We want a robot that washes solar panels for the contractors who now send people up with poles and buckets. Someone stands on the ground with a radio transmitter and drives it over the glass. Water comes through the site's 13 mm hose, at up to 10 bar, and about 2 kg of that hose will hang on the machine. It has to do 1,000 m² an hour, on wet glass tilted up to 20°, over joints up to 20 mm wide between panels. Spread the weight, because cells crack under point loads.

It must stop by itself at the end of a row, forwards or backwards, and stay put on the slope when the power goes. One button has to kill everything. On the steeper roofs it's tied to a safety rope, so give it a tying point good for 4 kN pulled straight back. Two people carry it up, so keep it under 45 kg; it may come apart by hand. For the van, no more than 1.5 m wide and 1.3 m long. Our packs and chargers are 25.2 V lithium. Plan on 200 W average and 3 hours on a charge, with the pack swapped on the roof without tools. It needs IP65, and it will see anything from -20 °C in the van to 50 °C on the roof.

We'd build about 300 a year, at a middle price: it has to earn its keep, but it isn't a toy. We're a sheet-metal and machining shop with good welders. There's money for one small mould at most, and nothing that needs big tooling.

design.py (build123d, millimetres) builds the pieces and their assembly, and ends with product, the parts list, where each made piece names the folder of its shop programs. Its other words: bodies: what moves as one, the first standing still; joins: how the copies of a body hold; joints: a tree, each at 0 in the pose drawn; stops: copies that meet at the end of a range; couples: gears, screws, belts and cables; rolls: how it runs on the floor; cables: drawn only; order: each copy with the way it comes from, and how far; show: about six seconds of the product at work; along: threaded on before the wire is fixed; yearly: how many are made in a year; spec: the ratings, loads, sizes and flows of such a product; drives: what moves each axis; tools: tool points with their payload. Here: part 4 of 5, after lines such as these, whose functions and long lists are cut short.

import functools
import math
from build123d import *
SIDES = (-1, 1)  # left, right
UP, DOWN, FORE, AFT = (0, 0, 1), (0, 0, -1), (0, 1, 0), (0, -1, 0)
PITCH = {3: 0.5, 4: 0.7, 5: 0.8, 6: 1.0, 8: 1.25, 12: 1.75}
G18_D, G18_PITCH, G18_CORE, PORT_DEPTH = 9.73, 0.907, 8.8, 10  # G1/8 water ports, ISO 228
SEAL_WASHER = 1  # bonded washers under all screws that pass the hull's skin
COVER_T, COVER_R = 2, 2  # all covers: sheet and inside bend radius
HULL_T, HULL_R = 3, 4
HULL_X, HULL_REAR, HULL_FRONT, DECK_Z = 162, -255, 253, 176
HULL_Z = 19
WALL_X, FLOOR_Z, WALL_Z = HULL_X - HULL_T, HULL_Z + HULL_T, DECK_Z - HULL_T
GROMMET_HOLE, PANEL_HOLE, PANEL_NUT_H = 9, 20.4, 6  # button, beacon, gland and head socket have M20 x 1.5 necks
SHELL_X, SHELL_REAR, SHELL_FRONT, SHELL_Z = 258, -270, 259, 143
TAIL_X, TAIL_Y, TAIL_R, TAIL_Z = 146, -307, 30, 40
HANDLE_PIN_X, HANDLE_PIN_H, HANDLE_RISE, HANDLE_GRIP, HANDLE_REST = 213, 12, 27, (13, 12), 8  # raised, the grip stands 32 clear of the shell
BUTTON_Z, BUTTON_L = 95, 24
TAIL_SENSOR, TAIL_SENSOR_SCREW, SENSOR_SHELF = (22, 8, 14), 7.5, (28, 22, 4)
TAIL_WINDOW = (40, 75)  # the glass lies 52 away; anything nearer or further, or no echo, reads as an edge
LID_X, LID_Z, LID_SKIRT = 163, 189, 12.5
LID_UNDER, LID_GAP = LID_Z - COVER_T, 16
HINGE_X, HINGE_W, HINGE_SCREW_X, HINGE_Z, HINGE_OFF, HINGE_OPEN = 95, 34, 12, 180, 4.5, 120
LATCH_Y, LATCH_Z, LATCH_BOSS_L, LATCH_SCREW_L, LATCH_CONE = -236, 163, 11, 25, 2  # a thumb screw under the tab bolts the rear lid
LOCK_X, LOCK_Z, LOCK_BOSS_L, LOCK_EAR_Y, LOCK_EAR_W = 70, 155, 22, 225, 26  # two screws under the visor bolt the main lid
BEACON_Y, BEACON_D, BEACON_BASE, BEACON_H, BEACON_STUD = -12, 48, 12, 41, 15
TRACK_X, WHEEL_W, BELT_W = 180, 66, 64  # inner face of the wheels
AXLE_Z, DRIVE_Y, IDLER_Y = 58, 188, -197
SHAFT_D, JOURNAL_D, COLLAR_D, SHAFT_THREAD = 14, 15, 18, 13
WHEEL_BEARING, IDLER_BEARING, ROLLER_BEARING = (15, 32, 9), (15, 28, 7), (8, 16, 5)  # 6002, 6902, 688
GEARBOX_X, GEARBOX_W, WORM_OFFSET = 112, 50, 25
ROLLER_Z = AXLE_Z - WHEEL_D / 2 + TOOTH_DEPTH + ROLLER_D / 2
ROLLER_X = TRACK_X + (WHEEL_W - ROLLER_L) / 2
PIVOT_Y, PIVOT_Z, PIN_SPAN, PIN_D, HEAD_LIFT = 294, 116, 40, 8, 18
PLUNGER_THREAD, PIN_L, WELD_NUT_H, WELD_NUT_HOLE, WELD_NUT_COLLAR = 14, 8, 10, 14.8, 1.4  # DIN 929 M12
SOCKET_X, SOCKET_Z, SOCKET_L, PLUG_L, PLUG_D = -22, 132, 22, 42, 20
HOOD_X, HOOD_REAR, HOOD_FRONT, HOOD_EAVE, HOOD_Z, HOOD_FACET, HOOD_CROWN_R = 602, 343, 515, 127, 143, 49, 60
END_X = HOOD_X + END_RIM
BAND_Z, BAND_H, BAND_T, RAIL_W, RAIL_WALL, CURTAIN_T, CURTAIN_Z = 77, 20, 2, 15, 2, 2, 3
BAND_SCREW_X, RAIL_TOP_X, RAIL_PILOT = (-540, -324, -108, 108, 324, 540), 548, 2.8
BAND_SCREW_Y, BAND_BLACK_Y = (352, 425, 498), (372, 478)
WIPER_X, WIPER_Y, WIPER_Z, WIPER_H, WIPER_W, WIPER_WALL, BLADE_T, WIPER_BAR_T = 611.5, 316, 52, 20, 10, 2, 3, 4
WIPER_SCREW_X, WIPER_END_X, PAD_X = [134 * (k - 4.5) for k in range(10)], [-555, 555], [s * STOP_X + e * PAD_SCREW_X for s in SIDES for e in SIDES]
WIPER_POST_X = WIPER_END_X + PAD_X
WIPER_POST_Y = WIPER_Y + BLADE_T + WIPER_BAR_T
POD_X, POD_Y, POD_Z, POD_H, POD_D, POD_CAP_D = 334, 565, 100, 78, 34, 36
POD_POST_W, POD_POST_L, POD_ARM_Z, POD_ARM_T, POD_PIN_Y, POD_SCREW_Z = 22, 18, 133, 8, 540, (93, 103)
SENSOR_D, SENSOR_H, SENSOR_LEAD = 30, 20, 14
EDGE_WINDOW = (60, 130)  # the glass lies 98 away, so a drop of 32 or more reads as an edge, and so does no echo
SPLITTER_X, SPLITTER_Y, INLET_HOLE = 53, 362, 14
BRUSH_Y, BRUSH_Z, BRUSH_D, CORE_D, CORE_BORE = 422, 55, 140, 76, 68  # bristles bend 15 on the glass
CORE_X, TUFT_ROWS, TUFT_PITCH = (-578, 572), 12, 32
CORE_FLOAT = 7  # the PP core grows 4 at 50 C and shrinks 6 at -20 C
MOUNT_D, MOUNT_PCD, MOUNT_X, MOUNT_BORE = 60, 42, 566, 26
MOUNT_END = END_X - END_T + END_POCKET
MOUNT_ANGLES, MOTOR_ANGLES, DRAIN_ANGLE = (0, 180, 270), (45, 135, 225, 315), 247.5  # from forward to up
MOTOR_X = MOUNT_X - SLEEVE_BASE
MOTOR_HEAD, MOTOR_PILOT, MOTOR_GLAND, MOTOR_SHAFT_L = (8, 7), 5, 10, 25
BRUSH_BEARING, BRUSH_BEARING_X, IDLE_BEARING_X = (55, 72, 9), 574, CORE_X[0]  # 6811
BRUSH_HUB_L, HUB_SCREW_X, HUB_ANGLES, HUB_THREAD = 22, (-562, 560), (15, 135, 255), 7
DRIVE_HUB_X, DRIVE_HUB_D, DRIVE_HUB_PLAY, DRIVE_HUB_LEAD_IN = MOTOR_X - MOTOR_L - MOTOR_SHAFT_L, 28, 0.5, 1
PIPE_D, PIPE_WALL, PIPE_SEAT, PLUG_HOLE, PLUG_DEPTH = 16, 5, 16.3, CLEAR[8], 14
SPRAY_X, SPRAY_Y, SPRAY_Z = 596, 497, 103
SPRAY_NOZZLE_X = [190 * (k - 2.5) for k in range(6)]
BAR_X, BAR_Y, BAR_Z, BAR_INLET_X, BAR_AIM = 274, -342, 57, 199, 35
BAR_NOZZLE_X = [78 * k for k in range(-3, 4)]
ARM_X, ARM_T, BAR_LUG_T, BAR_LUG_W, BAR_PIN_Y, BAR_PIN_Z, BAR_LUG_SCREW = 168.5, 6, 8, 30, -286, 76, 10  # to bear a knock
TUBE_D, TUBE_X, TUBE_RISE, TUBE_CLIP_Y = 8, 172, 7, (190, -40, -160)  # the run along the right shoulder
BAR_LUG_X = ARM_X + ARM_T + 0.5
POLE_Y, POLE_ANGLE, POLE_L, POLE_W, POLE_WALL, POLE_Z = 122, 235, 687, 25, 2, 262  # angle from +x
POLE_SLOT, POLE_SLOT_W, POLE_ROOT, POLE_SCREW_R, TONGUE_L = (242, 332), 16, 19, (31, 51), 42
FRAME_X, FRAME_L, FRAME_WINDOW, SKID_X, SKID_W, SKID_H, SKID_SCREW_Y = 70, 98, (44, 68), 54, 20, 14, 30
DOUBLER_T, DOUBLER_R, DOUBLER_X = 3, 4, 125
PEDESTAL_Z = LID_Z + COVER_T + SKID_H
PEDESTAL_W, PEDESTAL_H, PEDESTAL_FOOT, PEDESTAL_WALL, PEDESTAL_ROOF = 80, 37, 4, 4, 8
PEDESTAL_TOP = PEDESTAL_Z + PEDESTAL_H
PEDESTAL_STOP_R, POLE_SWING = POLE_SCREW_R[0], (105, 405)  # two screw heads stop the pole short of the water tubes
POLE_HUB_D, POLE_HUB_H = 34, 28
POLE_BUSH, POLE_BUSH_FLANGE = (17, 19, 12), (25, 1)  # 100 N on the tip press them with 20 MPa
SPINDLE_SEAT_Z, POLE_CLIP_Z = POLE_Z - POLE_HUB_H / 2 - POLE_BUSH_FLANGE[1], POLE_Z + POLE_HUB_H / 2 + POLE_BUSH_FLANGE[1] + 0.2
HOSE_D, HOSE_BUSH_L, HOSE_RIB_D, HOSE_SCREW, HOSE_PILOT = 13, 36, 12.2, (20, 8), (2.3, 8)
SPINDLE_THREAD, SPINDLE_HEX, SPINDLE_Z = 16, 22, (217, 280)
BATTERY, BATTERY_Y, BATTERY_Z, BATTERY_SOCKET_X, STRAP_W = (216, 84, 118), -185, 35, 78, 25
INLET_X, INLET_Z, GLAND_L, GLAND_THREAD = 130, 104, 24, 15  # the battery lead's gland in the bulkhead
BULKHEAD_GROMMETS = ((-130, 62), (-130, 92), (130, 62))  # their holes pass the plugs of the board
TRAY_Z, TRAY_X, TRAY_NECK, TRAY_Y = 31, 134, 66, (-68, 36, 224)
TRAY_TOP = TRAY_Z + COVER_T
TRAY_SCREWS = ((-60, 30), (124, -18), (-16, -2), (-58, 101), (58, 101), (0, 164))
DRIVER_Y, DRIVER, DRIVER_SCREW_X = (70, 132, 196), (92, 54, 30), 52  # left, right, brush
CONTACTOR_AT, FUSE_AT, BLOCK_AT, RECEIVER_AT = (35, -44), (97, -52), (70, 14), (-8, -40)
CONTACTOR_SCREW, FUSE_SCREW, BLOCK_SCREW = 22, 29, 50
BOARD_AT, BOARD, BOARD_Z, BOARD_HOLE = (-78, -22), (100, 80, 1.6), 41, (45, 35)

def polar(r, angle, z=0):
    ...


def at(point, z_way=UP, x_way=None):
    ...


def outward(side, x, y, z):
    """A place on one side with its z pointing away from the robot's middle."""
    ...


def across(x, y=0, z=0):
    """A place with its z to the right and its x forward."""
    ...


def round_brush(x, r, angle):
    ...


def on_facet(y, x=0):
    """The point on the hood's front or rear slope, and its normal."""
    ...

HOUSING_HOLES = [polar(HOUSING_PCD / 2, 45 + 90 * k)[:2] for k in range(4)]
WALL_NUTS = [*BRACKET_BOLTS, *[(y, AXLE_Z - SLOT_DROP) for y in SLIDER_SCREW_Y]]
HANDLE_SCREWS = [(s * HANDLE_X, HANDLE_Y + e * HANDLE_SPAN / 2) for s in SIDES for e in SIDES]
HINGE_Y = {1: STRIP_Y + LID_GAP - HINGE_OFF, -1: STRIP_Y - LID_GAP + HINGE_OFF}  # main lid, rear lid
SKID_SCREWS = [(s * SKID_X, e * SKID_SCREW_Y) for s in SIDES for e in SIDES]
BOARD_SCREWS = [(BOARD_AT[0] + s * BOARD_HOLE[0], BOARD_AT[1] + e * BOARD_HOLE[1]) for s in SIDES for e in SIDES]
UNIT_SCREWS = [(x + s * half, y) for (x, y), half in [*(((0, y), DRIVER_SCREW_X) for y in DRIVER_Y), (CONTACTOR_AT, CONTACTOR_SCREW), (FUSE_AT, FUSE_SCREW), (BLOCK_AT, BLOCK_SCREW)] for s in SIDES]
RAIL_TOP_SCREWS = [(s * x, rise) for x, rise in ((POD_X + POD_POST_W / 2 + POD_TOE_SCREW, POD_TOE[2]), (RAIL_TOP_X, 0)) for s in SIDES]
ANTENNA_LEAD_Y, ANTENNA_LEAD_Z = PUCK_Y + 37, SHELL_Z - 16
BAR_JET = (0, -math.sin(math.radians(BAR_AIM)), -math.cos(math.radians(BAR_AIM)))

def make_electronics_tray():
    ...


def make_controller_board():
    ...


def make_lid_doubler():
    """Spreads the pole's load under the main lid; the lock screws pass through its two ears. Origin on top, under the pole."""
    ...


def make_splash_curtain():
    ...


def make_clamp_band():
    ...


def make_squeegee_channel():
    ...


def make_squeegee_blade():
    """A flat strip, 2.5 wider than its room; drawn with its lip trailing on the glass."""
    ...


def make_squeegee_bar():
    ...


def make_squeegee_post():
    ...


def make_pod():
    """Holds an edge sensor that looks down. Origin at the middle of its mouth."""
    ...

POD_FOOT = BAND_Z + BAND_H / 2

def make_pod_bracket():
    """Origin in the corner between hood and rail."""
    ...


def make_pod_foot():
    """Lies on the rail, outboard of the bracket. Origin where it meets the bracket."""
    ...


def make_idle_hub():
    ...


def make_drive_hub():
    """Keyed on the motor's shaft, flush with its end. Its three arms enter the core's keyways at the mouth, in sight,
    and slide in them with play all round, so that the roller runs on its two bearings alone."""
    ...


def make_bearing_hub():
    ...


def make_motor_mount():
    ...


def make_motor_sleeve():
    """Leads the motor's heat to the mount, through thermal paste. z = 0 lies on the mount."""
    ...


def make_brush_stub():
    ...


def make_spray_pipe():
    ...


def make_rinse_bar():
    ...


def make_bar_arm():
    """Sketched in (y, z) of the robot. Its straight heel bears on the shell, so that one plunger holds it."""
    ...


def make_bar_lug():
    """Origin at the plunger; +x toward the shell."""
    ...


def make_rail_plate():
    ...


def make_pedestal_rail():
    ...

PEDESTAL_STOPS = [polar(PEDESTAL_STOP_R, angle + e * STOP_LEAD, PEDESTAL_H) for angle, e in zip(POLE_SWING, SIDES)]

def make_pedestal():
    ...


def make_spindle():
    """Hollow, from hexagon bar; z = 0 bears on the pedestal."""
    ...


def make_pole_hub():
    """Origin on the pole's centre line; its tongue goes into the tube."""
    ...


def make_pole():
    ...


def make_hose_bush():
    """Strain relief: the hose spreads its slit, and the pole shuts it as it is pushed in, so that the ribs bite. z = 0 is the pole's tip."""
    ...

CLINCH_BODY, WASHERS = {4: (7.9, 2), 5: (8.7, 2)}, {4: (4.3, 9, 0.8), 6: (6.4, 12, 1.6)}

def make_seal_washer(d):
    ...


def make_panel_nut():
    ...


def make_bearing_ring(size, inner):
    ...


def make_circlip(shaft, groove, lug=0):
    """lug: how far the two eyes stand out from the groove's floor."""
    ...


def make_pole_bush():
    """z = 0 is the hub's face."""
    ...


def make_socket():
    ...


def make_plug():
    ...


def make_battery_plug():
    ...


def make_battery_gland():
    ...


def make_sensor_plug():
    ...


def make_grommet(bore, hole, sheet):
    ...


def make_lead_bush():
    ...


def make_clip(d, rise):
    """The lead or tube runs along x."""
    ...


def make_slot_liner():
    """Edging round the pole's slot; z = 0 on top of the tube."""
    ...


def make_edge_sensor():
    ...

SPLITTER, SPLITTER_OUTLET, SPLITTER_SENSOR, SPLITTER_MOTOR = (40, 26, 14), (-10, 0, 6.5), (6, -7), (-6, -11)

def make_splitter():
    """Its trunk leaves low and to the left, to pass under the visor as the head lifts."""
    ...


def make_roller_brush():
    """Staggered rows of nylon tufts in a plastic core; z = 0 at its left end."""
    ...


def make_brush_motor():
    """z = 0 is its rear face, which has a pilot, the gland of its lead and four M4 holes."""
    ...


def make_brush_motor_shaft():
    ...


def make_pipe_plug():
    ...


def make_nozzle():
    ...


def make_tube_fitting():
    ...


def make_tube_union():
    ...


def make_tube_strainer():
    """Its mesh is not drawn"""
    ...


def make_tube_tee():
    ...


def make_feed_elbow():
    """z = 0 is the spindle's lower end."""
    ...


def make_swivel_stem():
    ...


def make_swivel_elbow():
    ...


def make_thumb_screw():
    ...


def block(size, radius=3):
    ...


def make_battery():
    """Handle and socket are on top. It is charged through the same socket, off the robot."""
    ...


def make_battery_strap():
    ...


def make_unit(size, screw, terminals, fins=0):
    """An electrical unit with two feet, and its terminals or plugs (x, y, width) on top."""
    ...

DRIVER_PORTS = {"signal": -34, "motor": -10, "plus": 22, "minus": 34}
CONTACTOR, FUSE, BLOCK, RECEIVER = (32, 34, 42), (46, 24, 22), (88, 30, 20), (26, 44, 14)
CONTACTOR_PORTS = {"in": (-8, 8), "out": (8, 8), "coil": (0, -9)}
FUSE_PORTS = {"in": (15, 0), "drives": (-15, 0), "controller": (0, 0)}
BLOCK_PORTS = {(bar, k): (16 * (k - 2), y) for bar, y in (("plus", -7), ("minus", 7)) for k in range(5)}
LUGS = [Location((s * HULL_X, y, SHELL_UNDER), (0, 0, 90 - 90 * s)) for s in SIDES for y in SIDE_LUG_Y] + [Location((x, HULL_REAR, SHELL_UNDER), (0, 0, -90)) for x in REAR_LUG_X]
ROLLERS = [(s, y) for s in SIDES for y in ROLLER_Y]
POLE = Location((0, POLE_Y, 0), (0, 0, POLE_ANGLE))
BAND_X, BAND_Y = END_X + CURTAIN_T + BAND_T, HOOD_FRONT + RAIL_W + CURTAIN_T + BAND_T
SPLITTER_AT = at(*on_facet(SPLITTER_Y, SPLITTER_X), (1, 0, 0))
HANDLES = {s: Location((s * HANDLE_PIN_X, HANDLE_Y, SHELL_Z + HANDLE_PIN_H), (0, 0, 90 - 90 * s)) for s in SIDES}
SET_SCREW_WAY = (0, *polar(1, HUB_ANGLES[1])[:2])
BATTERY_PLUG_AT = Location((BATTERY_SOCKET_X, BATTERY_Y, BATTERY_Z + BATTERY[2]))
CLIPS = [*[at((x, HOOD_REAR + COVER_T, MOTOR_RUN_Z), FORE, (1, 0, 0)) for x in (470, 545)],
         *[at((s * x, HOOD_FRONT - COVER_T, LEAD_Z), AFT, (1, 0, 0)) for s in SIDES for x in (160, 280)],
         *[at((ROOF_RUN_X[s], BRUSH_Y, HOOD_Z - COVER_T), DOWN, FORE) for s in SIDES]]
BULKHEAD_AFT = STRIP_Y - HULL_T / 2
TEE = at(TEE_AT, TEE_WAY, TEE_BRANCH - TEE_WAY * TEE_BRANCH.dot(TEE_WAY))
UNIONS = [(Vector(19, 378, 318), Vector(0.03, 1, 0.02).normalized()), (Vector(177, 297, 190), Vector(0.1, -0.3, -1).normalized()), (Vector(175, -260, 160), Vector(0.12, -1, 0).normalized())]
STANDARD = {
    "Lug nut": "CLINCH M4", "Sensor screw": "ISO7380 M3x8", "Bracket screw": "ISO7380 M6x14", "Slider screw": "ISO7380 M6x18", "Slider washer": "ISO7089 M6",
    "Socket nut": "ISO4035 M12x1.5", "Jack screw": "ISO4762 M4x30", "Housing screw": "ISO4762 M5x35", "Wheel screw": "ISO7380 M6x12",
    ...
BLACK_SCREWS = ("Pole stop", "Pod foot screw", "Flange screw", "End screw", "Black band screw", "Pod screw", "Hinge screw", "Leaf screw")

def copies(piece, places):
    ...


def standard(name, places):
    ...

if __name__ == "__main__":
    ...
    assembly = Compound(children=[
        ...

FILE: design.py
        *standard("Rail screw", [at((x, BAND_Y, BAND_Z), FORE) for x in BAND_SCREW_X]),  # Rail screw
        make_splash_curtain(),  # Splash curtain-1
        make_clamp_band(),  # Clamp band-1
        *standard("Band screw", [outward(s, BAND_X, y, BAND_Z) for s in SIDES for y in BAND_SCREW_Y]),  # Band screw
        *standard("Black band screw", [outward(s, BAND_X, y, BAND_Z) for s in SIDES for y in BAND_BLACK_Y]),  # Black band screw
        Location((0, WIPER_Y, WIPER_Z)) * make_squeegee_channel(),  # Squeegee channel-1
        Location((0, WIPER_Y, WIPER_Z)) * make_squeegee_blade(),  # Squeegee blade-1
        Location((0, WIPER_Y + BLADE_T, WIPER_Z)) * make_squeegee_bar(),  # Squeegee bar-1
        *copies(make_squeegee_post(), [at((x, WIPER_POST_Y, WIPER_Z), FORE) for x in WIPER_POST_X]),  # Squeegee post
        *standard("Squeegee screw", [at((x, WIPER_Y - WIPER_WALL, WIPER_Z), AFT) for x in WIPER_SCREW_X]),  # Squeegee screw
        *standard("Squeegee bolt", [at((x, WIPER_Y - WIPER_WALL, WIPER_Z), AFT) for x in WIPER_END_X]),  # Squeegee bolt
        *copies(make_pod_bracket(), [at((s * POD_X, HOOD_FRONT, BAND_Z + BAND_H / 2)) for s in SIDES]),  # Pod bracket
        *copies(make_pod_foot(), [at((s * (POD_X + POD_POST_W / 2), HOOD_FRONT + RAIL_W / 2, POD_FOOT), UP, (s, 0, 0)) for s in SIDES]),  # Pod foot
        *standard("Pod foot screw", [at((x, HOOD_FRONT + RAIL_W / 2, POD_FOOT + rise)) for x, rise in RAIL_TOP_SCREWS[:2]]),  # Pod foot screw
        *standard("Rail top screw", [at((x, HOOD_FRONT + RAIL_W / 2, POD_FOOT + rise)) for x, rise in RAIL_TOP_SCREWS[2:]]),  # Rail top screw
        *standard("Pod bracket screw", [at((s * POD_X, HOOD_FRONT - COVER_T, z), AFT) for s in SIDES for z in POD_SCREW_Z]),  # Pod bracket screw
        *copies(make_lead_bush(), [at((s * POD_X, HOOD_FRONT - COVER_T, POD_Z + SENSOR_LEAD), FORE) for s in SIDES]),  # Lead bush
        *copies(make_pod(), [at((s * POD_X, POD_Y, POD_Z)) for s in SIDES]),  # Pod
        *standard("Pod screw", [at((s * POD_X, POD_PIN_Y, POD_ARM_Z + POD_ARM_T)) for s in SIDES]),  # Pod screw
        *copies(make_edge_sensor(), [at((s * POD_X, POD_Y, POD_Z)) for s in SIDES]),  # Edge sensor
        SPLITTER_AT * make_splitter(),  # Cable splitter-1
        *copies(make_sensor_plug(), [SPLITTER_AT * outward(s, SPLITTER[0] / 2, *SPLITTER_SENSOR) for s in SIDES]),  # Sensor plug

        across(CORE_X[0], BRUSH_Y, BRUSH_Z) * make_roller_brush(),  # Roller brush-1
        across(CORE_X[0], BRUSH_Y, BRUSH_Z) * make_idle_hub(),  # Idle hub-1
        across(DRIVE_HUB_X, BRUSH_Y, BRUSH_Z) * make_drive_hub(),  # Drive hub-1
        across(CORE_X[1], BRUSH_Y, BRUSH_Z) * make_bearing_hub(),  # Bearing hub-1
        *standard("Hub washer", [at(round_brush(x, CORE_D / 2, a), (0, *polar(1, a)[:2])) for a in HUB_ANGLES for x in HUB_SCREW_X]),  # Hub washer
        *standard("Hub screw", [at(round_brush(x, CORE_D / 2 + WASHERS[4][2], a), (0, *polar(1, a)[:2])) for a in HUB_ANGLES for x in HUB_SCREW_X]),  # Hub screw
        across(BRUSH_BEARING_X, BRUSH_Y, BRUSH_Z) * make_bearing_ring(BRUSH_BEARING, True),  # Brush bearing inner-1
        across(BRUSH_BEARING_X, BRUSH_Y, BRUSH_Z) * make_bearing_ring(BRUSH_BEARING, False),  # Brush bearing outer-1
        across(MOUNT_X, BRUSH_Y, BRUSH_Z) * make_motor_mount(),  # Motor mount-1
        across(MOUNT_X, BRUSH_Y, BRUSH_Z) * make_motor_sleeve(),  # Motor sleeve-1
        across(MOTOR_X, BRUSH_Y, BRUSH_Z) * make_brush_motor(),  # Brush motor-1
        across(MOTOR_X, BRUSH_Y, BRUSH_Z) * make_brush_motor_shaft(),  # Brush motor shaft-1
        *standard("Set screw", [at(round_brush(DRIVE_HUB_X + BRUSH_HUB_L / 2, DRIVE_HUB_D / 2, HUB_ANGLES[1]), SET_SCREW_WAY)]),  # Set screw
        *standard("Motor screw", [at(round_brush(MOUNT_END - MOTOR_HEAD[1], MOUNT_PCD / 2, a), (1, 0, 0)) for a in MOTOR_ANGLES]),  # Motor screw
        across(-MOUNT_END, BRUSH_Y, BRUSH_Z) * make_brush_stub(),  # Brush stub-1
        across(IDLE_BEARING_X + WHEEL_BEARING[2] + CORE_FLOAT, BRUSH_Y, BRUSH_Z) * make_circlip(JOURNAL_D, JOURNAL_D - 0.7),  # Wheel circlip-5
        *standard("Mount screw", [at(round_brush(s * (END_X - 0.1), MOUNT_PCD / 2, a), (s, 0, 0)) for s in SIDES for a in MOUNT_ANGLES]),  # Mount screw

        Location((0, SPRAY_Y, SPRAY_Z)) * make_spray_pipe(),  # Spray pipe-1
        *copies(make_pipe_plug(), [outward(s, END_X, SPRAY_Y, SPRAY_Z) for s in SIDES]),  # Pipe plug
        *copies(make_nozzle(), [at((x, SPRAY_Y, SPRAY_Z - PIPE_D / 2), DOWN) for x in SPRAY_NOZZLE_X]),  # Nozzle
        *copies(make_nozzle(), [at(Vector(x, BAR_Y, BAR_Z) + Vector(BAR_JET) * PIPE_D / 2, BAR_JET) for x in BAR_NOZZLE_X]),  # Nozzle
        *copies(make_tube_fitting(), [at((0, SPRAY_Y, SPRAY_Z + PIPE_D / 2)), at((BAR_INLET_X, BAR_Y, BAR_Z + PIPE_D / 2))]),  # Tube fitting
        at(*on_facet(SPRAY_Y)) * make_grommet(10.5, INLET_HOLE, COVER_T),  # Tube grommet-1
        TEE * make_tube_tee(),  # Tube tee-1
        *copies(make_clip(TUBE_D, TUBE_RISE), [at((TUBE_X, y, SHELL_Z), UP, FORE) for y in TUBE_CLIP_Y]),  # Tube clip
        *copies(make_tube_strainer(), [at(*union) for union in UNIONS[:2]]),  # Tube strainer
        at(*UNIONS[2]) * make_tube_union(),  # Tube union-1
        Location((0, BAR_Y, BAR_Z)) * make_rinse_bar(),  # Rinse bar-1
        *standard("Bar plug", [outward(s, BAR_X - 2, BAR_Y, BAR_Z) for s in SIDES]),  # Bar plug
        *copies(make_bar_arm(), [across(s * (ARM_X + ARM_T / 2) - ARM_T / 2) for s in SIDES]),  # Bar arm
        *copies(make_bar_lug(), [across(s * (BAR_LUG_X + BAR_LUG_T / 2), BAR_PIN_Y, BAR_PIN_Z) for s in SIDES]),  # Bar lug
        *standard("Bar lug screw", [at((s * (BAR_LUG_X + BAR_LUG_T / 2), SHELL_REAR + COVER_T, BAR_PIN_Z + e * BAR_LUG_SCREW), FORE) for s in SIDES for e in SIDES]),  # Bar lug screw

        Location((0, POLE_Y, LID_Z)) * make_rail_plate(),  # Rail plate-1
        Location((0, POLE_Y, LID_UNDER)) * make_lid_doubler(),  # Lid doubler-1
        *copies(make_pedestal_rail(), [at((s * SKID_X, POLE_Y, LID_Z + COVER_T)) for s in SIDES]),  # Pedestal rail
        *copies(make_seal_washer(5), [at((x, POLE_Y + y, LID_UNDER - DOUBLER_T), DOWN) for x, y in SKID_SCREWS]),  # Small seal
        *standard("Rail frame screw", [at((x, POLE_Y + y, LID_UNDER - DOUBLER_T - SEAL_WASHER), DOWN) for x, y in SKID_SCREWS]),  # Rail frame screw
        Location((0, POLE_Y, PEDESTAL_Z)) * make_pedestal(),  # Pedestal-1
        *copies(make_thumb_screw(), [at((s * SKID_X, POLE_Y, PEDESTAL_Z + PEDESTAL_FOOT)) for s in SIDES]),  # Thumb screw
        Location((0, POLE_Y, PEDESTAL_TOP)) * make_spindle(),  # Spindle-1
        *standard("Spindle nut", [at((0, POLE_Y, PEDESTAL_TOP - PEDESTAL_ROOF), DOWN)]),  # Spindle nut
        Location((0, POLE_Y, SPINDLE_Z[0])) * make_feed_elbow(),  # Feed elbow-1
        *standard("Pole stop", [at(Vector(point) + (0, POLE_Y, PEDESTAL_Z)) for point in PEDESTAL_STOPS]),  # Pole stop
        *copies(make_pole_bush(), [at((0, POLE_Y, POLE_Z + e * POLE_HUB_H / 2), (0, 0, -e)) for e in SIDES]),  # Pole bush
        Location((0, POLE_Y, POLE_CLIP_Z)) * make_circlip(POLE_BUSH[0], POLE_BUSH[0] - 0.8, 3.8),  # Pole circlip-1
        POLE * Location((0, 0, POLE_Z)) * make_pole_hub(),  # Pole hub-1
        POLE * Location((0, 0, POLE_Z)) * make_pole(),  # Pole-1
        POLE * Location((sum(POLE_SLOT) / 2, 0, POLE_Z + POLE_W / 2)) * make_slot_liner(),  # Slot liner-1
        POLE * across(POLE_L, 0, POLE_Z) * make_hose_bush(),  # Hose bush-1
        *standard("Hose bush screw", [POLE * at((POLE_L - HOSE_SCREW[0], e * HOSE_SCREW[1], POLE_Z - POLE_W / 2), DOWN) for e in SIDES]),  # Hose bush screw
        *standard("Pole screw", [POLE * at((r, 0, POLE_Z - POLE_W / 2), DOWN) for r in POLE_SCREW_R]),  # Pole screw
        Location((0, POLE_Y, SPINDLE_Z[1])) * make_swivel_stem(),  # Swivel stem-1
        POLE * Location((0, 0, SPINDLE_Z[1])) * make_swivel_elbow(),  # Swivel elbow-1

        *copies(block((88, BATTERY[1] - 4, BATTERY_Z - FLOOR_Z - COVER_T)), [at((s * 60, BATTERY_Y, FLOOR_Z + COVER_T)) for s in SIDES]),  # Battery pad
        Location((0, BATTERY_Y, BATTERY_Z)) * make_battery(),  # Battery-1
        Location((0, BATTERY_Y, BATTERY_Z)) * make_battery_strap(),  # Battery strap-1
        at((INLET_X, BULKHEAD_AFT, INLET_Z), AFT) * make_battery_gland(),  # Battery gland-1
        BATTERY_PLUG_AT * make_battery_plug(),  # Battery plug-1
        at((SOCKET_X, HULL_FRONT, SOCKET_Z), FORE) * make_socket(),  # Head socket-1
        at((SOCKET_X, HULL_FRONT, SOCKET_Z), FORE) * make_plug(),  # Head plug-1
        *copies(make_panel_nut(), [at((INLET_X, BULKHEAD_AFT + HULL_T, INLET_Z), FORE, UP), at((SOCKET_X, HULL_FRONT - HULL_T, SOCKET_Z), AFT), at((0, TAIL_Y + COVER_T, BUTTON_Z), FORE), at((0, BEACON_Y, LID_UNDER), DOWN)]),  # Panel nut
        *copies(make_grommet(3.2, GROMMET_HOLE, HULL_T), [outward(s, HULL_X, ANTENNA_LEAD_Y, ANTENNA_LEAD_Z) for s in SIDES]),  # Grommet
        *copies(make_grommet(3.2, PANEL_HOLE, HULL_T), [at((x, BULKHEAD_AFT, z), AFT) for x, z in BULKHEAD_GROMMETS]),  # Bulkhead grommet
        Location((0, 0, TRAY_Z)) * make_electronics_tray(),  # Electronics tray-1
        *standard("Tray screw", [at((x, y, TRAY_TOP)) for x, y in TRAY_SCREWS]),  # Tray screw
        *copies(make_unit(DRIVER, DRIVER_SCREW_X, [(x, 0, 9) for x in DRIVER_PORTS.values()], 5), [at((0, y, TRAY_TOP)) for y in DRIVER_Y]),  # Motor driver
        Location((*CONTACTOR_AT, TRAY_TOP)) * make_unit(CONTACTOR, CONTACTOR_SCREW, [(*p, 9) for p in CONTACTOR_PORTS.values()]),  # Contactor-1
        Location((*FUSE_AT, TRAY_TOP)) * make_unit(FUSE, FUSE_SCREW, [(*p, 9) for p in FUSE_PORTS.values()]),  # Fuse holder-1
        Location((*BLOCK_AT, TRAY_TOP)) * make_unit(BLOCK, BLOCK_SCREW, [(*p, 9) for p in BLOCK_PORTS.values()]),  # Terminal block-1
        *standard("Tray nut", [at((x, y, TRAY_Z), DOWN) for x, y in UNIT_SCREWS]),  # Tray nut
        *standard("Unit screw", [at((x, y, TRAY_TOP + 3)) for x, y in UNIT_SCREWS]),  # Unit screw
        Location((*RECEIVER_AT, TRAY_TOP)) * block(RECEIVER),  # Receiver-1
        *standard("Board stand-off", [at((x, y, TRAY_Z)) for x, y in BOARD_SCREWS]),  # Board stand-off
        Location((*BOARD_AT, BOARD_Z)) * make_controller_board(),  # Controller board-1
        *standard("Board screw", [at((x, y, BOARD_Z + BOARD[2])) for x, y in BOARD_SCREWS]),  # Board screw
    ])


# ---------------------------------------------------------------- the product
def nth(name, *numbers):
    return [f"{name}-{n}" for n in numbers]


def lot(name, size, which=1):
    """The which-th run of so many copies."""
    return nth(name, *range(size * (which - 1) + 1, size * which + 1))


def thread(d, pitch, start, end, male=False):
    return {"male": male, "d": d, "pitch": pitch, "from": list(start), "to": list(end)}


def stud(d, pitch, z0, z1):
    return [thread(d, pitch, (0, 0, z0), (0, 0, z1), True)]


SHEET, BAR, PROFILE, STAINLESS = "aluminium 5052-H32", "aluminium 6061-T6", "aluminium 6063-T6", "stainless steel 304"
BLACK, LIME, BRIGHT, STEEL = "#17191b paint", "#cdee4e paint", "aluminium", "stainless steel"
MADE = [
    (SHEET, BLACK, ["Tub", "Front wall", "Rear wall", "Bulkhead", "Deck", "Visor", "Sensor shelf", "Battery pan", "Shell top", "Left skirt", "Right skirt", "Tail wall",
                    "Hood", "Rail plate", "Track plate", "Bar lug", "Handle bracket", "Antenna shelf", "Hood rib", "Pod foot", "Rope eye"]),
    (SHEET, LIME, ["Main lid", "Rear lid", "Latch rib"]),
    (SHEET, BRIGHT, ["Electronics tray", "Lid doubler", "Bar arm", "Wheel flange", "Clamp band"]),
    (BAR, BLACK, ["Left end plate", "Right end plate", "Pedestal", "Pedestal rail", "Pod bracket", "Lock boss", "Latch boss", "Jack block"]),
    (BAR, BRIGHT, ["Bearing housing", "Bearing spacer", "Idler slider", "Drive wheel", "Idler wheel", "Track post", "Track spacer", "Stop post", "Squeegee post", "Idle hub", "Drive hub",
                   "Bearing hub", "Motor mount", "Brush stub", "Motor sleeve", "Pole hub", "Spray pipe", "Rinse bar", "Squeegee bar"]),
    (PROFILE, BLACK, ["Shell lug"]),
    (PROFILE, BRIGHT, ["Front rail", "Squeegee channel", "Pole"]),
    (STAINLESS, STEEL, ["Drive shaft", "Idler axle", "Roller axle", "Body bracket", "Head bracket", "Stop pad", "Spindle"]),
    ("acetal (POM)", "black plastic", ["Road roller"]),
    ("PA12", "#d5d8da plastic", ["Hose bush"]),
    ("ASA", "#1c1e20 plastic", ["Pod"]),
    ("rubber EPDM", "black rubber", ["Splash curtain", "Squeegee blade"]),
    ("FR4", "green", ["Controller board"])]
TRACK_GEARMOTOR = "brushless motor 24 V 100 W 3000 rpm with Hall sensors, worm gear 50:1 and spring-applied brake 0.4 N m, hollow bore 14"
BRUSH_GEARMOTOR = "brushless motor 52 mm, 24 V 150 W 3000 rpm with Hall sensors, thermistor and planetary gear 9:1, IP65, keyed shaft 12"
HINGE, SWIVEL, BEACON = "torque hinge 34 mm, 1.8 N m, stop at 120 degrees", "swivel elbow G1/8 with crimped hose tail 8, 20 bar", "LED beacon 24 V 2 W, IP67"
REAR_HINGE, HANDLE = "torque hinge 34 mm, 0.3 N m, stop at 120 degrees", "folding handle 180 mm on two steel feet, stop upright, 400 N"
BOUGHT = {  # what it is, finish, material, grams, threads
    "Track gearmotor": (TRACK_GEARMOTOR, "grey paint", "aluminium", 1750, [thread(5, 0.8, (x, y, e * GEARBOX_W / 2), (x, y, e * (GEARBOX_W / 2 - 12))) for x, y in HOUSING_HOLES for e in SIDES]),
    "Gearmotor output": (TRACK_GEARMOTOR, "steel", "steel", 150),
    "Track brake": (TRACK_GEARMOTOR, "blackened steel", "steel", 200),
    "Brush motor": (BRUSH_GEARMOTOR, "blackened steel", "steel", 1450, [thread(4, 0.7, polar(MOUNT_PCD / 2, a), polar(MOUNT_PCD / 2, a, -10)) for a in MOTOR_ANGLES]),
    "Brush motor shaft": (BRUSH_GEARMOTOR, STEEL, STEEL, 40),
    "Track": ("timing belt T10 x 1090 x 64 with K13 guide, corded, with 6 mm siped wet-grip tread, 40 Shore A", "black rubber", "rubber", 780),
    "Roller brush": ("roller brush 140 x 1150, nylon bristles in a PP core 76 x 4 with three keyways 8 x 2, ends bored to 68", "#27496d plastic", "PA6", 1450),
    **{f"{use} bearing {part}": (f"ball bearing {number}-2RS {size[0]} x {size[1]} x {size[2]}, stainless", STEEL, STEEL, grams)
       for use, number, size, masses in (("Brush", 6811, BRUSH_BEARING, (30, 53)), ("Wheel", 6002, WHEEL_BEARING, (9, 21)),
                                         ("Idler", 6902, IDLER_BEARING, (5, 11)), ("Roller", 688, ROLLER_BEARING, (1, 3)))
       for part, grams in zip(("inner", "outer"), masses)},
    "Pole bush": ("flanged polymer plain bush 17 x 19 x 12, 80 MPa", "#4a4d50 plastic", "PA6-GF30", 1.3),
    "Shaft seal": ("double-lip shaft seal 18 x 28 x 7 NBR, stainless spring", "black rubber", "rubber NBR", 5),
    "Shell screw": ("flanged button screw M4 x 10, stainless", "blackened steel", STEEL, 1.6, stud(4, 0.7, 0, -10)),
    "Panel nut": ("lock nut M20 x 1.5, polyamide", "black plastic", "PA6-GF30", 2.5, [thread(20, 1.5, (0, 0, 0), (0, 0, PANEL_NUT_H))]),
    "Wheel circlip": ("circlip DIN 471 15 x 1, stainless", STEEL, STEEL, 1),
    "Pole circlip": ("circlip DIN 471 17 x 1, stainless", STEEL, STEEL, 1),
    "Gearbox key": ("parallel key DIN 6885 A 5 x 5 x 36", STEEL, STEEL, 7),
    "Wheel key": ("parallel key DIN 6885 A 5 x 5 x 28", STEEL, STEEL, 5),
    "Wheel washer": ("large washer 6.4 x 24 x 2, stainless", STEEL, STEEL, 7),
    "Roller ring": ("spacer washer 8.1 x 11 x 1.5, stainless", STEEL, STEEL, 0.5),
    "Rail sleeve": ("spacer sleeve 4.3 x 8 x 13", BRIGHT, "aluminium", 1.3),
    "Wall nut": ("blind self-clinching nut M6, stainless", STEEL, STEEL, 4, [thread(6, 1, (0, 0, -0.9), (0, 0, 7))]),
    "Tray stand-off": ("blind self-clinching stand-off M4 x 12, stainless", STEEL, STEEL, 3, [thread(4, 0.7, (0, 0, TRAY_Z - HULL_Z), (0, 0, TRAY_Z - HULL_Z - 7))]),
    **{f"{size} seal": (f"bonded sealing washer M{d}, stainless with NBR lip", STEEL, STEEL, 0.1 * d) for size, d in (("Small", 5), ("Lock", 6), ("Large", 8))},
    "Weld nut": ("weld nut DIN 929 M12 x 1.5, stainless", STEEL, STAINLESS, 15, [thread(12, 1.5, (0, 0, -WELD_NUT_COLLAR), (0, 0, WELD_NUT_H))]),
    "Plunger": ("ring-pull spring plunger M12 x 1.5 with rest position, pin 8, stainless", STEEL, STEEL, 38, stud(12, 1.5, 0, PLUNGER_THREAD)),
    "Handle": (HANDLE, "#39424a plastic", "PA6-GF30", 50),
    "Handle foot": (HANDLE, STEEL, STEEL, 25),
    "Antenna": ("puck antenna 2.4 GHz, self-adhesive, IP67", "#202326 plastic", "ASA", 45),
    "Power button": ("latching push button switch M20, 36 V 3 A, IP67", STEEL, STEEL, 25, stud(20, 1.5, 0, -15)),
    "Button plug": ("keyed plug for the push button, 2 pins, IP67", "black plastic", "PA6", 3),
    "Hinge base": (HINGE, "blackened steel", STEEL, 9),
    "Hinge leaf": (HINGE, "blackened steel", STEEL, 7),
    "Rear hinge base": (REAR_HINGE, "blackened steel", STEEL, 9),
    "Rear hinge leaf": (REAR_HINGE, "blackened steel", STEEL, 7),
    "Main seal": ("self-adhesive hollow seal strip, EPDM foam 6 x 16", "black foam", "foam", 25),
    "Rear seal": ("self-adhesive hollow seal strip, EPDM foam 6 x 16", "black foam", "foam", 16),
    "Latch screw": (f"knurled thumb screw M6 x {LATCH_SCREW_L} with cone point, stainless", "blackened steel", STEEL, 20, stud(6, 1, 0, LATCH_CONE - LATCH_SCREW_L)),
    "Breather": ("breather drain plug M12 x 1.5 with O-ring, IP66", "black plastic", "PA6", 2, stud(12, 1.5, -HULL_T, 8)),
    "Beacon base": (BEACON, "black plastic", "PC", 30, stud(20, 1.5, 0, -BEACON_STUD)),
    "Beacon dome": (BEACON, "#e4e6f5 plastic", "PC", 15),
    "Edge sensor": (f"short-range ultrasonic proximity switch, factory-set window {EDGE_WINDOW[0]} to {EDGE_WINDOW[1]} mm, 5 V 0.1 W, IP67, flanged barrel 30 mm", "black plastic", "ABS", 15),
    "Tail sensor": (f"miniature laser proximity switch, factory-set window {TAIL_WINDOW[0]} to {TAIL_WINDOW[1]} mm, 24 V 0.5 W, IP67", "#2f3a44 plastic", "PBT-GF30", 5,
                    [thread(3, 0.5, (e * TAIL_SENSOR_SCREW, 0, 0), (e * TAIL_SENSOR_SCREW, 0, TAIL_SENSOR[1] - 2)) for e in SIDES]),
    "Tail socket": ("keyed panel socket M12, 3 pins 3 A, IP67", "nickel", "brass", 9, stud(12, 1.5, -HULL_T, 8)),
    "Tail plug": ("keyed angled cable plug, 3 pins 3 A, IP67", "black plastic", "PA6", 4),
    "Sensor plug": ("keyed cable plug 8 mm, 3 pins, IP67", "black plastic", "PA6", 2),
    "Motor socket": ("keyed inline socket 13 mm, 3 pins 15 A and 6 signal pins, IP67", "black plastic", "PA6", 7),
    "Motor plug": ("keyed inline plug 13 mm, 3 pins 15 A and 6 signal pins, IP67", "black plastic", "PA6", 7),
    "Cable splitter": ("moulded cable splitter with grommet collar and two keyed sockets, IP67", "black rubber", "rubber", 20),
    "Pipe plug": ("flat-head socket screw M8 x 20, head 22, stainless", "blackened steel", STEEL, 17, stud(8, 1.25, 0, -20)),
    "Nozzle": ("flat fan nozzle M5, 0.6 mm, 110 degrees", STEEL, STEEL, 3, stud(5, 0.8, 0, -5)),
    "Tube fitting": ("push-in fitting M6 for 8 mm tube, 16 bar", "nickel", "brass", 9, stud(6, 1, 0, -6)),
    "Tube grommet": ("grommet 10.5 x 14, EPDM", "black rubber", "rubber EPDM", 1),
    "Grommet": ("sealing grommet 3 x 9 with a membrane that grips the lead, EPDM, IP67", "black rubber", "rubber EPDM", 1),
    "Bulkhead grommet": ("slit sealing grommet 3 x 20 that grips the lead, EPDM, IP66", "black rubber", "rubber EPDM", 3),
    "Rib grommet": ("slit grommet 6 x 15 x 5, EPDM", "black rubber", "rubber EPDM", 1.5),
    "Cable clip": ("bond-on snap clip for leads up to 6 mm", "black plastic", "PA6", 0.5),
    "Plug clip": ("bond-on snap clip for 13 mm", "black plastic", "PA6", 1.5),
    "Tube clip": ("bond-on clip for 8 mm tube", "black plastic", "PA6", 1),
    "Slot liner": ("grommet strip for 2 mm sheet, TPE", "#d5d8da plastic", "TPE", 1),
    "Lead bush": ("slit cable bush 3 x 9 x 20, EPDM", "black rubber", "rubber EPDM", 1),
    "Tube tee": ("push-in tee for 8 mm tube, 16 bar at 50 C", "nickel", "brass", 32),
    "Tube union": ("push-in union for 8 mm tube, 16 bar at 50 C", "nickel", "brass", 20),
    "Tube strainer": ("push-in inline strainer for 8 mm tube, mesh 0.2 mm, 16 bar at 50 C", "nickel", "brass", 25),
    "Feed elbow": ("push-in elbow G1/8 for 8 mm tube, 16 bar", "nickel", "brass", 20, stud(G18_D, G18_PITCH, 0, 7)),
    "Swivel stem": (SWIVEL, "brass", "brass", 22, stud(G18_D, G18_PITCH, 0, -7)),
    "Swivel elbow": (SWIVEL, "brass", "brass", 80),
    "Thumb screw": ("knurled thumb screw M6 x 14, stainless", STEEL, STEEL, 15, stud(6, 1, 0, -14)),
    "Battery": ("lithium battery pack 25.2 V 25.6 Ah, 7S8P, with protection board and thermistor, 40 A", "#2f62b5 plastic", "ABS", 3300),
    "Battery pad": ("self-adhesive foam pad 88 x 80 x 11", "black foam", "foam", 10),
    "Battery strap": ("hook-and-loop strap 25 mm", "black fabric", "fabric", 15),
    "Battery gland": ("cable gland M20 x 1.5 for two 4 mm wires", "black plastic", "PA6", 10, stud(20, 1.5, 0, -GLAND_THREAD)),
    "Battery plug": ("keyed angled cable plug, 2 pins 30 A, IP67", "#d98a1f plastic", "PA6", 25),
    "Head socket": ("keyed panel socket M20, 3 pins 15 A and 10 signal pins, IP67", "black plastic", "PA6", 18, stud(20, 1.5, 0, -SOCKET_L)),
    "Head plug": ("keyed push-pull cable plug 20 mm, 3 pins 15 A and 10 signal pins, IP67", "black plastic", "PA6", 25),
    "Motor driver": ("brushless motor driver 18 to 36 V, 15 A, with current limit and brake input", "#23262b paint", "aluminium", 150),
    "Contactor": ("DC contactor 40 A, coil 24 V 1.8 W", "black plastic", "PBT-GF30", 70),
    "Fuse holder": ("two-way fuse holder with fuses 30 A and 2 A, 58 V", "#b0281e plastic", "PA6", 35),

    "Terminal block": ("distribution terminal block, two bars, 60 A", "grey plastic", "PA6", 70),
    "Receiver": ("radio receiver 2.4 GHz, 8 channels, 5 V 0.2 W, self-adhesive", "black plastic", "ABS", 12)}

pieces = {name: {"folder": name.lower().replace(" ", "_"), "material": material, "finish": finish} for material, finish, names in MADE for name in names}
pieces |= {name: dict(zip(("bought", "finish", "material", "grams", "threads"), facts)) for name, facts in BOUGHT.items()}
pieces |= {name: {"bought": code, "finish": "blackened steel" if name in BLACK_SCREWS else STEEL} for name, code in STANDARD.items()}
pieces["Housing O-ring"] = {"bought": "ORING 41x1.5", "material": "rubber NBR"}
pieces["Bar lug"]["threads"] = [thread(12, 1.5, (0, 0, -BAR_LUG_T / 2), (0, 0, BAR_LUG_T / 2))]

X_AXIS, ROLLING, POLE_ASIDE = (1, 0, 0), (-1, 0, 0), {"pole": 180 - POLE_ANGLE}
SIDE_NAMES = ((1, -1, "left"), (2, 1, "right"))
bodies = {
    "frame": ["Tub-1"],
    "head": ["Hood-1", "Left end plate-1", "Right end plate-1", "Front rail-1", "Splash curtain-1", "Clamp band-1", "Squeegee channel-1", "Squeegee blade-1", "Squeegee bar-1",
             "Cable splitter-1", "Plug clip-1", "Motor socket-1", "Motor plug-1", "Motor mount-1", "Motor sleeve-1",
             "Brush motor-1", "Brush stub-1", "Wheel circlip-5", "Brush bearing inner-1", "Wheel bearing inner-5", "Spray pipe-1", "Tube fitting-1", "Tube grommet-1",
             *[copy for name, count in (("Head bracket", 2), ("Ear nut", 8), ("Ear screw", 8), ("Plunger", 4), ("Stop pad", 2), ("Pad screw", 4), ("Hood nut", 12), ("End screw", 10),
                                        ("Rail screw", 6), ("Band screw", 6), ("Lead bush", 2), ("Black band screw", 4), ("Squeegee post", 6), ("Squeegee screw", 10), ("Squeegee bolt", 2),
                                        ("Pod bracket", 2), ("Pod bracket screw", 4), ("Pod", 2), ("Pod screw", 2), ("Edge sensor", 2), ("Motor screw", 4), ("Mount screw", 6),
                                        ("Pipe plug", 2), ("Nozzle", 6), ("Weld nut", 4), ("Hood rib", 4), ("Rib grommet", 2), ("Cable clip", len(CLIPS)),
                                        ("Rail sleeve", 6), ("Pod foot", 2), ("Pod foot screw", 2), ("Rail top screw", 2), ("Sensor plug", 2)) for copy in lot(name, count)]],
    "brush": ["Roller brush-1", "Idle hub-1", "Drive hub-1", "Bearing hub-1", "Brush bearing outer-1", "Wheel bearing outer-5", "Brush motor shaft-1",
              "Set screw-1", *lot("Hub screw", 6), *lot("Hub washer", 6)],
    "main lid": ["Main lid-1", "Beacon base-1", "Beacon dome-1", "Panel nut-4", "Rail plate-1", "Lid doubler-1", *lot("Hinge leaf", 2), *lot("Leaf screw", 4), *lot("Leaf nut", 4),
                 *lot("Pedestal rail", 2), *lot("Rail frame screw", 4), *lot("Small seal", 4, 3)],
    "rear lid": ["Rear lid-1", *lot("Rear hinge leaf", 2), *lot("Leaf screw", 4, 2), *lot("Leaf nut", 4, 2), "Latch rib-1"],
    "latch": ["Latch screw-1", "Lock seal-3"],
    "pedestal": ["Pedestal-1", "Spindle-1", "Spindle nut-1", "Feed elbow-1", "Pole circlip-1", "Swivel stem-1", *lot("Pole stop", 2)],
    "pole": ["Pole-1", "Slot liner-1", "Hose bush-1", "Pole hub-1", "Swivel elbow-1", *lot("Pole screw", 2), *lot("Pole bush", 2), *lot("Hose bush screw", 2)]}
POLE_RANGE, HANDLE_UP, THUMB_OUT, PEDESTAL_OFF = [angle - POLE_ANGLE for angle in POLE_SWING], 90 - HANDLE_REST, 45 * 360, 30
THUMBS_OUT = {f"{side} thumb screw": THUMB_OUT for *_, side in SIDE_NAMES}
# To open the main lid: draw the feed tube out of the tee, undo the two thumb screws, lift the pedestal off with its pole, and undo the two lock screws.
# To open the rear lid: press its tab, and undo the latch screw by ten turns.
joints = [
    {"name": "head pitch", "type": "hinge", "on": "frame", "moves": "head", "at": (0, PIVOT_Y, PIVOT_Z), "axis": X_AXIS, "range": [0, HEAD_LIFT], "holds_by": "hand"},
    {"name": "brush", "type": "hinge", "on": "head", "moves": "brush", "at": (0, BRUSH_Y, BRUSH_Z), "axis": X_AXIS},
    {"name": "main lid", "type": "hinge", "on": "frame", "moves": "main lid", "at": (0, HINGE_Y[1], HINGE_Z), "axis": X_AXIS, "range": [0, HINGE_OPEN],
     "after": POLE_ASIDE | THUMBS_OUT | {"pedestal": PEDESTAL_OFF} | {f"{side} lock": 10 * 360 for *_, side in SIDE_NAMES}, "holds_by": ["Hinge base-1", "Hinge leaf-1"]},
    {"name": "rear lid", "type": "hinge", "on": "frame", "moves": "rear lid", "at": (0, HINGE_Y[-1], HINGE_Z), "axis": ROLLING, "range": [0, HINGE_OPEN],
     "after": POLE_ASIDE | {"latch": 10 * 360}, "holds_by": ["Rear hinge base-1", "Rear hinge leaf-1"]},
    {"name": "latch", "type": "screw", "on": "frame", "moves": "latch", "at": (0, HULL_REAR, LATCH_Z), "axis": AFT, "pitch": PITCH[6], "range": [0, 22 * 360], "comes_out": True},
    {"name": "pedestal", "type": "slide", "on": "main lid", "moves": "pedestal", "at": (0, POLE_Y, PEDESTAL_Z), "axis": UP, "range": [0, PEDESTAL_OFF], "comes_out": True,
     "after": THUMBS_OUT, "holds_by": "hand"},
    {"name": "pole", "type": "hinge", "on": "pedestal", "moves": "pole", "at": (0, POLE_Y, POLE_Z), "axis": UP, "range": POLE_RANGE}]
stops = [{"joint": "head pitch", "at": 0, "between": ["Stop pad-1", "Stop bolt-1"]}, {"joint": "head pitch", "at": HEAD_LIFT, "between": ["Plunger-2", "Body bracket-1"]},
         {"joint": "main lid", "at": 0, "between": ["Main lid-1", "Main seal-1"]}, {"joint": "main lid", "at": HINGE_OPEN, "between": ["Hinge leaf-1", "Hinge base-1"]},
         {"joint": "rear lid", "at": 0, "between": ["Rear lid-1", "Rear seal-1"]}, {"joint": "rear lid", "at": HINGE_OPEN, "between": ["Rear hinge leaf-1", "Rear hinge base-1"]},
         {"joint": "pedestal", "at": 0, "between": ["Pedestal-1", "Pedestal rail-1"]},
         *[{"joint": "pole", "at": end, "between": ["Pole screw-1", f"Pole stop-{n}"]} for n, end in enumerate(POLE_RANGE, 1)]]
couples = []
# Brush: 0.48 N m x 9 x 0.88 at 333 rpm. Its 48 W of loss go through sleeve, mount and end plate into the hood, 0.8 K/W: 40 K at full load.
# Tracks: 0.32 N m x 50 x 0.56 at 60 rpm, 19 m/min. Such a worm does not lock, so each has a spring-applied brake: 0.4 N m x 50 = 20 N m, where a 20 degree slope asks 3.2.
# Straight up that slope, weight, brush, squeegee and hose drag with 126 + 35 + 15 + 20 N: 5 N m on each track. The bristles take 50 of the 345 N that press it on the glass,
# so the tread needs a friction of 0.66 to climb and 0.43 to stand; it is bought to 0.75 on wet glass. From 15 degrees the robot works across the slope.
# It then runs on a rope that is tied to the eye under its tail, and turns downhill so that the rope stays clear of the tracks. The handles are only for carrying.
drives = [{"joint": "brush", "by": ["Brush motor-1", "Brush motor shaft-1"], "rated": 3.8, "peak": 7.6, "speed": 1980, "brake": False}]
for n, s, side in SIDE_NAMES:
    bodies[f"{side} drive wheel"] = [*[f"{name}-{n}" for name in ("Drive wheel", "Drive shaft", "Gearmotor output", "Bearing spacer", "Gearbox key", "Wheel key", "Wheel washer", "Wheel screw")],
                                     f"Wheel circlip-{2 * n - 1}", *lot("Wheel bearing inner", 2, n), *lot("Wheel flange", 2, 2 * n - 1), *lot("Flange screw", 12, 2 * n - 1)]
    bodies[f"{side} idler"] = [f"Idler wheel-{n}", *lot("Idler bearing outer", 2, n), *lot("Wheel flange", 2, 2 * n), *lot("Flange screw", 12, 2 * n)]
    joints += [{"name": f"{side} track", "type": "hinge", "on": "frame", "moves": f"{side} drive wheel", "at": (s * TRACK_X, DRIVE_Y, AXLE_Z), "axis": ROLLING},
               {"name": f"{side} idler", "type": "hinge", "on": "frame", "moves": f"{side} idler", "at": (s * TRACK_X, IDLER_Y, AXLE_Z), "axis": ROLLING}]
    bodies[f"{side} lock"] = [f"Lock screw-{n}", f"Lock seal-{n}"]
    joints.append({"name": f"{side} lock", "type": "screw", "on": "frame", "moves": f"{side} lock", "at": (s * LOCK_X, HULL_FRONT, LOCK_Z), "axis": FORE, "pitch": PITCH[6],
                   "range": [0, 32 * 360], "comes_out": True})
    bodies[f"{side} thumb screw"], bodies[f"{side} handle"] = [f"Thumb screw-{n}"], [f"Handle-{n}"]
    joints += [{"name": f"{side} thumb screw", "type": "screw", "on": "main lid", "moves": f"{side} thumb screw", "at": (s * SKID_X, POLE_Y, PEDESTAL_Z), "axis": UP, "pitch": PITCH[6],
                "range": [0, THUMB_OUT], "comes_out": True},
               {"name": f"{side} handle", "type": "hinge", "on": "frame", "moves": f"{side} handle", "at": tuple(HANDLES[s].position), "axis": (0, s, 0), "range": [0, HANDLE_UP], "holds_by": "hand"}]
    stops += [{"joint": f"{side} handle", "at": end, "between": [f"Handle-{n}", f"Handle foot-{2 * n}"]} for end in (0, HANDLE_UP)]
    couples.append({"follows": f"{side} idler", "drive": f"{side} track", "between": [f"Idler wheel-{n}", f"Drive wheel-{n}"], "belt": f"Track-{n}"})
    drives.append({"joint": f"{side} track", "by": [f"Track gearmotor-{n}", f"Gearmotor output-{n}"], "rated": 9, "peak": 18, "speed": 360, "brake": True})
for n, (s, y) in enumerate(ROLLERS, 1):
    bodies[f"roller {n}"] = [f"Road roller-{n}", *lot("Roller bearing outer", 2, n)]
    joints.append({"name": f"roller {n}", "type": "hinge", "on": "frame", "moves": f"roller {n}", "at": (s * ROLLER_X, y, ROLLER_Z), "axis": ROLLING})
    k, _, side = SIDE_NAMES[s > 0]
    couples.append({"follows": f"roller {n}", "drive": f"{side} track", "between": [f"Road roller-{n}", f"Drive wheel-{k}"], "belt": f"Track-{k}"})


def joined(how, host, guests):
    return [[guest, host, how] for guest in guests]


joins = [  # all welds are TIG, ground flush where they show; lugs, shelves and handle brackets are welded in a jig that holds them by their holes
    *joined("weld", "Tub-1", ["Front wall-1", "Rear wall-1", "Bulkhead-1", "Deck-1", "Visor-1", "Battery pan-1", "Rope eye-1", *lot("Shell lug", 6), *lot("Handle bracket", 4), *lot("Antenna shelf", 2)]),
    *joined("weld", "Front wall-1", lot("Lock boss", 2)),
    *joined("weld", "Deck-1", ["Front wall-1", "Rear wall-1", "Visor-1"]),
    *joined("weld", "Rear wall-1", [*lot("Shell lug", 3, 3), *lot("Sensor shelf", 2), *lot("Jack block", 2), "Latch boss-1", "Rope eye-1"]),
    ["Latch rib-1", "Rear lid-1", "weld"],  # stitch welds, in a jig that holds it by its slot
    *joined("weld", "Shell top-1", ["Left skirt-1", "Right skirt-1", "Tail wall-1"]),
    *joined("weld", "Tail wall-1", ["Left skirt-1", "Right skirt-1"]),
    *joined("weld", "Hood-1", lot("Hood rib", 4)),
    *joined("weld", "Rinse bar-1", lot("Bar arm", 2)),
    *joined("press", "Tub-1", lot("Wall nut", 2 * len(WALL_NUTS)) + lot("Tray stand-off", 6)),  # clinched: the sheet flows into an undercut that is not drawn
    *joined("press", "Hood-1", lot("Hood nut", 12) + lot("Ear nut", 8)),
    *joined("press", "Electronics tray-1", lot("Board stand-off", 4) + lot("Tray nut", 12)),
    *[[f"Lug nut-{n}", f"Shell lug-{n}", "press"] for n in range(1, len(LUGS) + 1)],
    *[[f"Handle nut-{n}", f"Handle bracket-{n}", "press"] for n in range(1, len(HANDLE_SCREWS) + 1)],
    *joined("glue", "Hood-1", [*lot("Cable clip", len(CLIPS)), "Plug clip-1"]),  # epoxy
    *joined("glue", "Shell top-1", lot("Tube clip", 3)),
    ["Lid doubler-1", "Main lid-1", "glue"],  # MS polymer, which also seals round the four screws
    *joined("glue", "Deck-1", ["Main seal-1", "Rear seal-1"]),
    *joined("glue", "Battery pan-1", lot("Battery pad", 2)),
    ["Receiver-1", "Electronics tray-1", "glue"],
    *joined("snap", "Bulkhead-1", lot("Bulkhead grommet", 3)),
    *joined("snap", "Tub-1", lot("Grommet", 2)),
    *joined("snap", "Hood-1", ["Tube grommet-1", "Cable splitter-1"]),
    ["Slot liner-1", "Pole-1", "snap"], ["Motor socket-1", "Plug clip-1", "clamp"],
    ["Battery strap-1", "Battery-1", "tie"], ["Battery strap-1", "Battery pan-1", "tie"],  # it closes by hook and loop
    ["Battery plug-1", "Battery-1", "press"], ["Head plug-1", "Head socket-1", "press"], ["Button plug-1", "Power button-1", "press"],  # all plugs are pushed on and latched
    ["Motor plug-1", "Motor socket-1", "press"], *joined("press", "Cable splitter-1", lot("Sensor plug", 2)), *[[f"Tail plug-{n}", f"Tail socket-{n}", "press"] for n in (1, 2, 3)],
    ["Brush bearing outer-1", "Bearing hub-1", "glue"], ["Brush bearing inner-1", "Motor mount-1", "glue"],  # this bearing locates the roller
    ["Wheel bearing outer-5", "Idle hub-1", "press"], ["Wheel circlip-5", "Brush stub-1", "snap"],  # the inner ring slides between shoulder and circlip
    *joined("press", "Pole hub-1", lot("Pole bush", 2)),
    ["Pole circlip-1", "Spindle-1", "snap"]]
for n in (1, 2):
    joins += [[f"Edge sensor-{n}", f"Pod-{n}", "glue"],  # bedded in MS polymer sealant
              [f"Antenna-{n}", f"Antenna shelf-{n}", "glue"], [f"Rib grommet-{n}", f"Hood rib-{n + 2}", "snap"],
              [f"Pod foot-{n}", f"Pod bracket-{n}", "weld"], *joined("weld", f"Head bracket-{n}", lot("Weld nut", 2, n)),
              [f"Lead bush-{n}", f"Pod bracket-{n}", "press"], [f"Idler axle-{n}", f"Idler slider-{n}", "press"],
              [f"Wheel circlip-{2 * n - 1}", f"Drive shaft-{n}", "snap"], [f"Wheel circlip-{2 * n}", f"Idler axle-{n}", "snap"],
              *joined("press", f"Bearing housing-{n}", [f"Shaft seal-{n}", *lot("Wheel bearing outer", 2, n)]), *joined("press", f"Drive shaft-{n}", lot("Wheel bearing inner", 2, n)),
              *joined("press", f"Idler wheel-{n}", lot("Idler bearing outer", 2, n))]  # the idler's inner rings slide on their axle
for n in range(1, len(ROLLERS) + 1):
    joins += joined("press", f"Road roller-{n}", lot("Roller bearing outer", 2, n))  # their inner rings slide on the axle too


# ---------------------------------------------------------------- order of assembly
def put(names, way=None, travel=40, **words):
    step = {"put": [names] if isinstance(names, str) else names, **words}
    return step | ({"from": list(way), "travel": travel} if way else {})


def through_hatch(names, way, travel, aside=(0, 0, 0)):
    """It comes down through a hatch, and then goes the last stretch to its place."""
    return put(names, path=[tuple(Vector(way) * travel), *([aside] if any(aside) else []), (0, 0, DECK_Z)])


def group(name, steps, way=None, travel=40, **words):
    return [{"group": name, "steps": steps}, put("@" + name, way, travel, **words)]


def bearing(use, n):
    return [f"{use} bearing inner-{n}", f"{use} bearing outer-{n}"]


LEFT, RIGHT = (-1, 0, 0), (1, 0, 0)
order = [
    put("Tub-1"), put(lot("Wall nut", len(WALL_NUTS)), RIGHT), put(lot("Wall nut", len(WALL_NUTS), 2), LEFT), put(lot("Tray stand-off", 6), DOWN),
    put("Battery pan-1", UP, 160), put("Bulkhead-1", UP, 160), put("Rear wall-1", AFT), put("Front wall-1", UP, 170),
    put(lot("Lock boss", 2), AFT), put("Latch boss-1", FORE), put("Rope eye-1", AFT),
    *[step for n, way in enumerate([LEFT] * 3 + [RIGHT] * 3 + [AFT] * 3, 1) for step in group(f"lug {n}", [put(f"Shell lug-{n}"), put(f"Lug nut-{n}", DOWN, 15)], way)],
    *[step for n, way in enumerate((LEFT, LEFT, RIGHT, RIGHT), 1) for step in group(f"handle bracket {n}", [put(f"Handle bracket-{n}"), put(f"Handle nut-{n}", DOWN, 15)], way)],
    put("Antenna shelf-1", LEFT), put("Antenna shelf-2", RIGHT), put(lot("Sensor shelf", 2) + lot("Jack block", 2), AFT), put("Deck-1", UP), put("Visor-1", UP),
    put(lot("Antenna", 2), UP), put(lot("Bulkhead grommet", 3), AFT, 15), put("Grommet-1", LEFT, 15), put("Grommet-2", RIGHT, 15),
    put(lot("Tail sensor", 2), AFT), put(lot("Sensor screw", 2), LEFT), put(lot("Sensor screw", 2, 2), RIGHT),
    put("Breather-1", path=[(0, 12, 0), (-45, 0, 0), (0, 60, 0), (0, 0, DECK_Z)]),
    *[through_hatch(f"Tail socket-{n}", FORE, 70, (12 * (n == 2), 0, 0)) for n in (1, 2, 3)], put(lot("Socket nut", 4), AFT), put(lot("Tail plug", 3), AFT),
    through_hatch("Battery gland-1", AFT, 52, (-20, 0, 0)), through_hatch("Panel nut-1", FORE, 40, (-20, 0, 0)), put("Head socket-1", FORE, 30), through_hatch("Panel nut-2", AFT, 30),
    put(lot("Stop post", 2), FORE), through_hatch(nth("Large seal", 7, 8), AFT, 60), through_hatch(lot("Stop post screw", 2), AFT, 60),
    put(lot("Stop nut", 2), FORE), put(lot("Stop bolt", 2), FORE, 50)]
